We keep getting asked for a 50 mL conical centrifuge tube with a screw cap, the single-use sterile kind that biology and clinical labs get through by the bag. I'd like us to make our own, about ten million a year. It's a cheap throwaway, so every gram counts: keep it under 15 g empty. People need to see the pellet and the liquid level through the wall, and read volumes from 5 to 50 mL to within 1 mL without taking the cap off.

It has to fit what labs already own. Racks, rotors and adapters have 30.2 to 31 mm holes and heating blocks are bored 29.8 mm, all meant for a tube of 29.3 mm nominal diameter and 115 mm closed height. The cavities end in a 65 degree cone (included angle) that takes a 5 to 7 mm flat at the point. Rack holes sit 36 mm apart, and neighbouring caps mustn't touch. Full tubes get spun at up to 9,500 x g, with the tip 150 mm from the axis. They also get shaken, laid on their side, and warmed from 20 to 37 °C with 50 mL inside, all without leaking. Some go into a -80 °C freezer, and some labs autoclave the open tube at 121 °C for 20 minutes. The outside gets wiped with 70% ethanol or dilute bleach.

A gloved hand should get the cap off easily, in under three turns, and any pressure should escape before the cap is free. Somebody will always overtighten it, so it should survive 1 N m. We're a labware firm with clean-room moulding, a toolroom, printing and packing. Outside we can call on people for blow moulding, extrusion, rubber, machining, pressed metal, labels and sterilising.

# The design

**What the tube has to survive**

1. **Spinning is the heavy load.** A full tube weighs about 63 g. At 9,500 x g it pushes on its seat with at most 0.063 × 9.81 × 9,500 = 5.9 kN. The seat must be the cone, never the cap.

2. **Warming sets the seal pressure.** Closing a plug squeezes the air over a 50 mL fill, and warming to 37 °C adds more. Decision 8 works this out at about 0.27 bar, so I design for 0.3 bar.

3. **The hand sets the thread load.** I take 1.1 N m, a little over the brief.

**A bare cone and two pieces**

4. **No standing skirt.** A skirt round the cone would let the tube stand on a bench, but it would keep the cone off the 65 degree seat. The bare cone runs from 28.5 mm diameter down to 6.4 mm at the tip, which makes it 17.3 mm high; the rounded edge leaves a 5.9 mm flat. The tube stands in a rack.

5. **Polypropylene for the tube.** Polystyrene is clearer but softens below 121 °C. Glass with these walls (about 10.8 cm³ at 2.5 g/cm³) would weigh 27 g without a cap. Medical polypropylene takes the autoclave, ethanol and bleach, and is only slightly hazy in a thin wall. Whether a small pellet shows through the 1.2 mm cone has to be seen on moulded tubes.

6. **A wall that thickens downward.** The outside grows from 28.5 mm at the knee, where barrel meets cone, to 29.3 mm under the neck. The bore tapers at 0.5 degrees a side. The wall is therefore 1.24 mm at the knee, where liquid presses hardest on the barrel, and 0.9 mm at the top. A constant 1.24 mm would add about 1.1 g, or 11 tonnes of resin a year. The same taper frees the moulding core.

7. **The rotor must back the wall.** At 9,500 x g the water presses on the knee with about 4.7 MPa. Unbacked, the barrel there would see 4.7 × 13.6 / 1.24 = 52 MPa, and the sloping cone just below it more. Polypropylene yields near 30 MPa. A wall that just stays below yield there would be 4.7 × 13.2 / 30 = 2.1 mm thick. It would cost a gram on every tube and about 1.1 mL of the bore, which lifts the 50 mL mark to 0.4 mm below the cap; any margin would push it under. So the wall relies on a close conical cavity.

**Sealing without a third piece**

8. **A plug lip in the bore.** A rubber ring would seal, but it means ten million more pieces and another material touching the sample. A flat rim seal alone depends on how hard each user tightens. I use a lip moulded under the cap's roof, 4 mm deep and 0.7 mm thick. Its bead is 27.99 mm across in a 27.64 mm bore. The 0.35 mm squeeze strains the lip by about 1.3%, and inside pressure pushes it tighter. The bead seals for the last 2.1 mm of closing. That sweeps about 1.25 mL into the 7.7 mL of air left, which gives 0.16 bar. Warming to 37 °C, with water vapour, brings it to about 0.27 bar.

9. **A second seal for the freezer.** The cap is high-density polyethylene: softer than the neck, and tough in the cold. It also shrinks more. At -80 °C I estimate the plug loses 0.14 to 0.23 mm of its squeeze. A land inside the cap, 30.0 mm like the neck, grips the rim from outside and gains about as much. It is 1 mm deep, of which the rounds leave about half straight.

10. **The rim is the stop.** The rim meets the cap's roof, which adds a face seal. The skirt ends level with the step under the neck and lands on nothing, so it cannot hold the rim off the roof.

**Two turns, and air out first**

11. **One thread start, 32 x 3 mm, 6 mm long.** The cap comes free in two turns; a 1.5 mm pitch on the same length would need four. The bead leaves the bore after 2.1 mm of lift, with 3.9 mm of thread still holding. The ridges are round and overlap by 0.9 mm. Both threads are drawn as plain bands at the major diameter.

12. **Overtightening.** With friction of 0.16, 1,100 N mm pulls with about 1,100 / (0.16 × 30 + 0.5) = 210 N. The skirt at the thread is 1.0 mm thick, about 104 mm² of section, so it sees 2 MPa. That is far below yield.

13. **Grip.** Eighty ribs stand up to 0.38 mm proud and stay inside the 35 mm band at the cap's mouth. Breaking the cap loose should take about 350 N mm, or 20 N at the cap's edge.

**Marks that follow the bore**

14. **Nineteen marks, every 2.5 mL.** Because the bore tapers, equal spacing would misread by up to 0.6 mL. Each height is worked out from the inside volume. The 5 mL mark lies 20.3 mm above the tip. The 50 mL mark lies at 100.3 mm, 2.2 mm below the cap. Long marks show each 5 mL.

15. **Shallow beds for ink.** Each mark is a round groove 0.45 mm wide and 0.1 mm deep, which leaves 0.81 mm of wall under the top one. Numbers and a writing patch are print only.

**Making ten million**

- **Tube:** injection moulded. Blow moulding would leave the bore, and so the volumes, to chance; a steel core fixes them. The gate is at the tip, so plastic flows evenly round the long core and up the barrel from thick wall to thin. The barrel cavity is one piece, with no split line under the print. Only the neck needs splits. The core draws first; at 1.6% shrinkage the barrel can pull in up to 0.23 mm a side, which clears the 0.1 mm marks.
- **Cap:** injection moulded with a centre gate and an unscrewing core. A centre pin draws first, so the lip can bend inward and release its bead. Outside, the skirt and ribs have at least 0.6 degrees of draft.
- **Both gates** sit in dimples 0.4 mm deep, so a stub does not touch the seat or stand above the cap.
- **Print:** the barrel is surface treated, screen printed and cured, located from its tip.
- **Bought:** resins, blue colourant, ink, bags and gamma sterilising. Gamma reaches the inside of a closed tube; steam would harm the cap. Gamma also embrittles ordinary polypropylene, so the tube needs a grade stabilised against it, still to be chosen, then spun and frozen after its dose.

**Putting it together**

1. Mould both pieces in the clean room and let them cool.
2. Print and cure the scale; inspect rim and gate.
3. Hold the tube and screw the cap on from above to a set torque, about 600 N mm.
4. Leak-test samples, bag, and irradiate.

**Check against the brief**

- **Under 15 g:** met, about 13 g.
- **Fit:** met. 115 mm closed and 29.3 mm at the widest part of the barrel, so it enters a 29.8 mm block with 0.5 mm to spare. Cone 65 degrees, flat 5.9 mm.
- **Caps at 36 mm pitch:** missed when tubes lean. Centred tubes leave 1 mm between caps, but a 31 mm hole gives each tube at least 0.85 mm of play to either side, so two that lean together can touch. In a shallow 30.2 mm hole they can just touch too. Before release the cap must come down below 36 − 2 × 0.85 = 34.3 mm, how far below to be worked out from the depth of the racks. One that holds the tube 60 mm up already asks for 36 − 2 × 1.05 × 102.5 / 60 = 32.4 mm, so the 32 mm thread must narrow too, and shallower racks may stay missed. The model doesn't have these changes yet: it still shows the 35 mm cap and the 32 mm thread.
- **Volumes within 1 mL, cap on:** met on nominal sizes if the eye splits the gaps: the nearest mark can be 1.25 mL away, but 1 mL is about 1.7 mm of height or more. Moulded tubes are to be gauged.
- **9,500 x g:** missed in the rotors and adapters labs own. Their holes start at 30.2 mm, and even there the knee must swell 6% before it is backed. In a close conical cavity or adapter, which labs would have to buy, it is to be tested. Before release full tubes must be spun in a 31 mm hole to find the lower speed they stand there, and the bag must give both limits. The buyer has to say whether 9,500 x g in close cavities alone will do.
- **No leaks, 20 to 37 °C:** to be tested at 0.3 bar, also shaken and on its side. Above 37 °C the user should loosen the cap.
- **-80 °C:** to be tested part full. It is missed with 50 mL of water in a closed tube: ice takes about 4.5 mL of the 7.7 mL of air, which pushes the pressure well past 0.3 bar. The outside size leaves no room for more air, so I ask the buyer: may tubes for the freezer be filled only to the 37.5 mL mark, where ice brings at most about 0.28 bar, less as the air cools? Scatter in moulded diameters also shifts squeeze from one seal to the other.
- **Autoclaving the open tube:** polypropylene melts near 160 °C, so the tube won't melt at 121 °C. Whether the thin bore and rim keep their size, and still seal, is to be tested. The cap is good only to 80 °C and must come off first, which is the price of a soft, cold-tough lip.
- **Ethanol and bleach wipes:** met by both plastics; the ink is to be tested.
- **Under three turns, venting first:** met, at two turns and 2.1 mm of lift.
- **Easy opening in gloves:** to be tested; the torques are estimates.
- **1 N m:** the skirt holds by calculation; whether the round threads jump is to be tested.
- **Cheap:** not costed. Two mouldings and no liner is the least I can see.

design.py (build123d, millimetres) builds the pieces and their assembly, and ends with product, the parts list, where each made piece names the folder of its shop programs. Its other words: bodies: what moves as one, the first standing still; joints: a tree, each at 0 in the pose drawn; holds_by: the pair that keeps a setting, or hand, or load; stops: copies that meet at the end of a range; order: each copy with the way it comes from, and how far; show: about six seconds of the product at work; stands: false if it is held, hung or bolted down; comes_out: pulls right out; tube: a soft hose that may be pinched shut; yearly: how many are made in a year; spec: the ratings, loads, sizes and flows of such a product.

FILE: design.py
"""50 mL conical centrifuge tube with a plug-seal screw cap."""
from math import cos, pi, radians, tan

from build123d import *


# Tube: barrel and cone go into a "tube 50" hole of a rotor, rack or block
height = 115
barrel_d = 29.3
barrel_low_d = 28.5
tip_d = 6.4
cone_angle = 65
tip_r = 0.5
knee_r = 2
neck_d = 30
wall = 0.9  # under the neck
bore_draft = 0.5  # from mouth to cone, so the wall thickens toward the knee, where spinning presses most
cone_wall = 1.2
floor = 1.6
mouth_lead = 2  # lead-in for the plug; air escapes until the bead is halfway down it
mouth_flare = 0.4

# Volume marks on the front, at the heights that the inside shape gives; arcs in degrees
marks_ml = [5 + 2.5 * i for i in range(19)]
tick_start = -32
tick_long = 60
tick_short = 40
tick_w = 0.45
tick_depth = 0.1  # a shallow round bed for the ink, which strips from a one-piece cavity

# The maker's own right-hand thread, one start: round ridges on the neck and in the skirt that overlap by 0.9.
# Both are drawn plain at the major diameter
thread_d = 32
pitch = 3
turns = 2
pilot = 2  # plain neck above the thread
flank = 0.6  # run-out at each end of the thread

# Cap
cap_d = 35
cap_h = 12.5
band_h = 1.3
skirt_d = 34.2
draft = 0.6
top_r = 1.5
ribs = 80
rib_r = 0.42
rib_out = 0.38
recess_d = 32.7
recess_h = 0.6
throat_d = 32.2
roof = 1.3

# Plug lip under the roof: its bead seals in the tube's bore
plug_h = 4
plug_t = 0.7
bead_w = 1.6
squeeze = 0.175  # a side, 0.35 on the diameter
plug_play = 0.1  # between the lip's waist and the bore
root_r = 0.4

# Outer seal: a land at the neck's size round the rim. In the cold the cap shrinks onto it by what the plug loses
land_h = 1

# Small rounds on both pieces
edge_r = 0.2
inside_r = 0.5

# Gates in the tube's tip and the cap's top: each lies on the floor of a dimple, which hides its stub
gate_d = 0.8
dimple_d = 3.5
dimple_h = 0.4

half_cone = radians(cone_angle / 2)
cone_h = (barrel_low_d - tip_d) / 2 / tan(half_cone)
neck_z = height - cap_h
rim_z = height - roof
roof_z = cap_h - roof
thread_top = rim_z - pilot
thread_low = thread_top - turns * pitch
taper = tan(radians(bore_draft))
floor_r = tip_d / 2 + floor * tan(half_cone) - cone_wall / cos(half_cone)


def bore_r(z):
    """Radius of the bore at a height above the tip."""
    return barrel_d / 2 - wall + (z - neck_z) * taper


knee_z = floor + (bore_r(floor) - floor_r) / (tan(half_cone) - taper)
knee_bore_r = bore_r(knee_z)
bead_drop = plug_h - bead_w / 2
seat_r = bore_r(rim_z - bead_drop)
waist_r = seat_r - plug_play
lip_r = waist_r - plug_t


def level(ml):
    """Height above the tip at which the tube holds so many millilitres."""
    cone = pi / 3 * (knee_bore_r**3 - floor_r**3) / tan(half_cone)
    r = (knee_bore_r**3 + 3 * taper * (1000 * ml - cone) / pi) ** (1 / 3)
    return knee_z + (r - knee_bore_r) / taper


def corners(sketch, *points):
    """The corners of a section that lie at these places."""
    return [sketch.vertices().sort_by_distance((*p, 0))[0] for p in points]


def dimple(z, inward):
    """Outline of a gate's recess in the face at z, from the axis outward."""
    sunk = z + inward * dimple_h
    return [(0, sunk), (dimple_d / 4, sunk), (dimple_d / 2, z)]


def make_tube():
    tip, knee = (tip_d / 2, 0), (barrel_low_d / 2, cone_h)
    inner_knee, inner_tip = (knee_bore_r, knee_z), (floor_r, floor)
    step, lead_z = (barrel_d / 2, neck_z), rim_z - mouth_lead
    thread_roots = (neck_d / 2, thread_low - flank), (neck_d / 2, thread_top + flank)
    with BuildPart() as tube:
        # Cone, barrel, neck and thread, then back down the bore
        with BuildSketch(Plane.XZ) as section:
            Polygon(
                *dimple(0, 1), tip, knee, step, (neck_d / 2, neck_z),
                thread_roots[0], (thread_d / 2, thread_low), (thread_d / 2, thread_top), thread_roots[1],
                (neck_d / 2, rim_z), (bore_r(lead_z) + mouth_flare, rim_z), (bore_r(lead_z), lead_z),
                inner_knee, inner_tip, (0, floor), align=None)
            fillet(corners(section, tip, inner_tip), tip_r)
            fillet(corners(section, knee, inner_knee), knee_r)
            fillet(corners(section, (neck_d / 2, rim_z), step), edge_r)
            fillet(corners(section, *thread_roots, dimple(0, 1)[1]), inside_r)
        revolve(axis=Axis.Z)

        # Ticks: long at each 5 mL, short between
        tick_r = tick_w**2 / (8 * tick_depth) + tick_depth / 2
        for ml in marks_ml:
            z = level(ml)
            r = (barrel_low_d + (barrel_d - barrel_low_d) * (z - cone_h) / (neck_z - cone_h)) / 2
            with BuildSketch(Plane.XZ.rotated((0, 0, tick_start - 90))):
                with Locations((r - tick_depth + tick_r, z)):
                    Circle(tick_r)
            revolve(axis=Axis.Z, revolution_arc=tick_short if ml % 5 else tick_long, mode=Mode.SUBTRACT)
    return tube.part


def make_cap():
    lean = tan(radians(draft))
    top_edge = (skirt_d / 2 - (cap_h - band_h) * lean, cap_h)
    recess = (recess_d / 2, recess_h), (recess_d / 2, 0)
    lip_roots = (waist_r, roof_z), (lip_r - plug_h * lean, roof_z)
    land = (neck_d / 2, roof_z), (neck_d / 2, roof_z - land_h)
    thread_end = (thread_d / 2, roof_z - land_h - flank)
    rib_h = cap_h - top_r - band_h
    rib_end = (rib_r - (rib_h + rib_r) * lean, rib_h)
    with BuildPart() as rib:
        with BuildSketch(Plane.XZ) as section:
            Polygon((0, -rib_r), (rib_r, -rib_r), rib_end, (0, rib_h), align=None)
            fillet(corners(section, rib_end), 0.9 * rib_end[0])
        revolve(axis=Axis.Z)

    with BuildPart() as cap:
        # From the plug's waist along the roof, down the land and thread to the stepped mouth, up the band and skirt,
        # over the top, and under the gate's dimple back to the plug's nose; the bead closes it
        with BuildSketch(Plane.XZ) as section:
            with BuildLine():
                outline = Polyline(
                    (waist_r, roof_z - plug_h + bead_w), lip_roots[0], *land, thread_end,
                    (thread_d / 2, thread_low - neck_z), (throat_d / 2, recess_h), *recess,
                    (cap_d / 2, 0), (cap_d / 2 - band_h * lean, band_h), (skirt_d / 2, band_h), top_edge,
                    *reversed(dimple(cap_h, -1)), *dimple(roof_z, -1), lip_roots[1],
                    (lip_r, roof_z - plug_h), (waist_r, roof_z - plug_h))
                ThreePointArc(outline @ 1, (seat_r + squeeze, roof_z - bead_drop), outline @ 0)
            make_face()
            fillet(corners(section, top_edge), top_r)
            fillet(corners(section, *recess, land[0]), edge_r)
            fillet(corners(section, *lip_roots), root_r)
            fillet(corners(section, land[1], thread_end), inside_r)
        revolve(axis=Axis.Z)

        # Grip ribs, leaning with the skirt
        with Locations((0, 0, band_h)), PolarLocations(skirt_d / 2 + rib_out - rib_r, ribs):
            add(rib.part, rotation=(0, -draft, 0))
    return cap.part


if __name__ == "__main__":
    tube, cap = make_tube(), make_cap()
    assembly = Compound(children=[
        Location((0, 0, 0)) * tube,  # Tube-1
        Location((0, 0, neck_z)) * cap,  # Cap-1
    ])

neck_thread = {"male": True, "d": thread_d, "pitch": pitch, "from": [0, 0, thread_top], "to": [0, 0, thread_low]}
cap_thread = {"male": False, "d": thread_d, "pitch": pitch,
              "from": [0, 0, thread_low - neck_z], "to": [0, 0, thread_top - neck_z]}
cap_off = 360 * turns
seal = ["Cap-1", "Tube-1"]  # the bead is drawn unsprung, into the bore; the rim on the roof is the stop
plug_in = 360 * (bead_drop - mouth_lead) / pitch  # the bead reaches the mouth's lead-in
plug_out = plug_in + 360 * mouth_lead * squeeze / mouth_flare / pitch  # it lets go and the tube vents
plug_drag = 280  # N mm
cap_weight = 0.03  # N
full_weight = 0.6  # N, with 50 mL of water
cap_grip = [cap_d / 2, 0, neck_z + cap_h / 2]

product = {
    "name": "50 mL conical centrifuge tube",
    "yearly": 10_000_000,
    "pieces": {
        "Tube": {"folder": "tube", "material": "PP medical", "finish": "clear", "threads": [neck_thread]},
        "Cap": {"folder": "cap", "material": "HDPE", "finish": "#16208c plastic", "threads": [cap_thread]},
    },
    "bodies": {"tube": ["Tube-1"], "cap": ["Cap-1"]},
    # After its two turns the cap lifts straight off; the joint holds the turns only
    "joints": [{"name": "unscrew", "type": "screw", "on": "tube", "moves": "cap", "at": [0, 0, rim_z],
                "axis": [0, 0, 1], "pitch": pitch, "range": [0, cap_off], "comes_out": True, "holds_by": seal}],
    "stops": [{"joint": "unscrew", "at": 0, "between": seal}],
    "order": [{"put": ["Tube-1"]}, {"put": ["Cap-1"], "from": [0, 0, 1], "travel": cap_h}],
    "show": [{"move": {"unscrew": cap_off}, "seconds": 3}, {"move": {"unscrew": 0}, "seconds": 3}],
    "stands": False,  # held by a hand, rack or rotor
    "spec": {
        "size": [cap_d, cap_d, height],
        "grams": 13,
        "mates": [["Tube-1", "tube 50"]],
        "wetted": ["Tube-1", "Cap-1"],
        "meets": ["water", "ethanol", "bleach", "autoclave"],
        "range_c": [-80, 121],
        "autoclaved": ["Tube-1"],  # open; the polyethylene cap comes off first
        "piece_range_c": {"Tube-1": [-80, 121], "Cap-1": [-80, 80]},
        "rcf": 9500,
        "rcf_support": "a conical cavity or adapter that backs the barrel and the cone",
        "bar": 0.3,
        "loads": [{"in": "Tube-1", "bar": 0.3}, {"joint": "unscrew", "newton_metres": 1.1}],
        "acts": [
            {"act": "tube from hole", "mate": "tube 50 hole", "grip": "Cap-1", "at": cap_grip,
             "curve": [[0, full_weight], [neck_z, full_weight]], "source": "worked"},
            {"act": "screw cap open", "joint": "unscrew", "from": 0, "to": cap_off, "grip": "Cap-1", "at": cap_grip,
             "hold": "Tube-1", "by": [seal], "source": "plug drag worked; peak and free run are usual values",
             "curve": [[0, 0], [3, 350], [20, plug_drag], [plug_in, plug_drag], [plug_out, 10], [cap_off, 10]]},
            {"act": "lift the freed cap off the neck", "mate": "tube 50", "grip": "Cap-1", "at": cap_grip,
             "hold": "Tube-1", "curve": [[0, cap_weight], [roof_z - turns * pitch, cap_weight]], "source": "worked"},
            {"act": "screw cap close", "joint": "unscrew", "from": cap_off, "to": 0, "grip": "Cap-1", "at": cap_grip,
             "hold": "Tube-1", "by": [seal], "source": "plug drag worked; peak and free run are usual values",
             "curve": [[cap_off, 10], [plug_out, 10], [plug_in, plug_drag], [20, plug_drag], [0, 600]]},
            {"act": "tube into hole", "mate": "tube 50 hole", "grip": "Cap-1", "at": cap_grip,
             "curve": [[0, -full_weight], [neck_z, -full_weight]], "source": "worked"},
        ],
    },
}
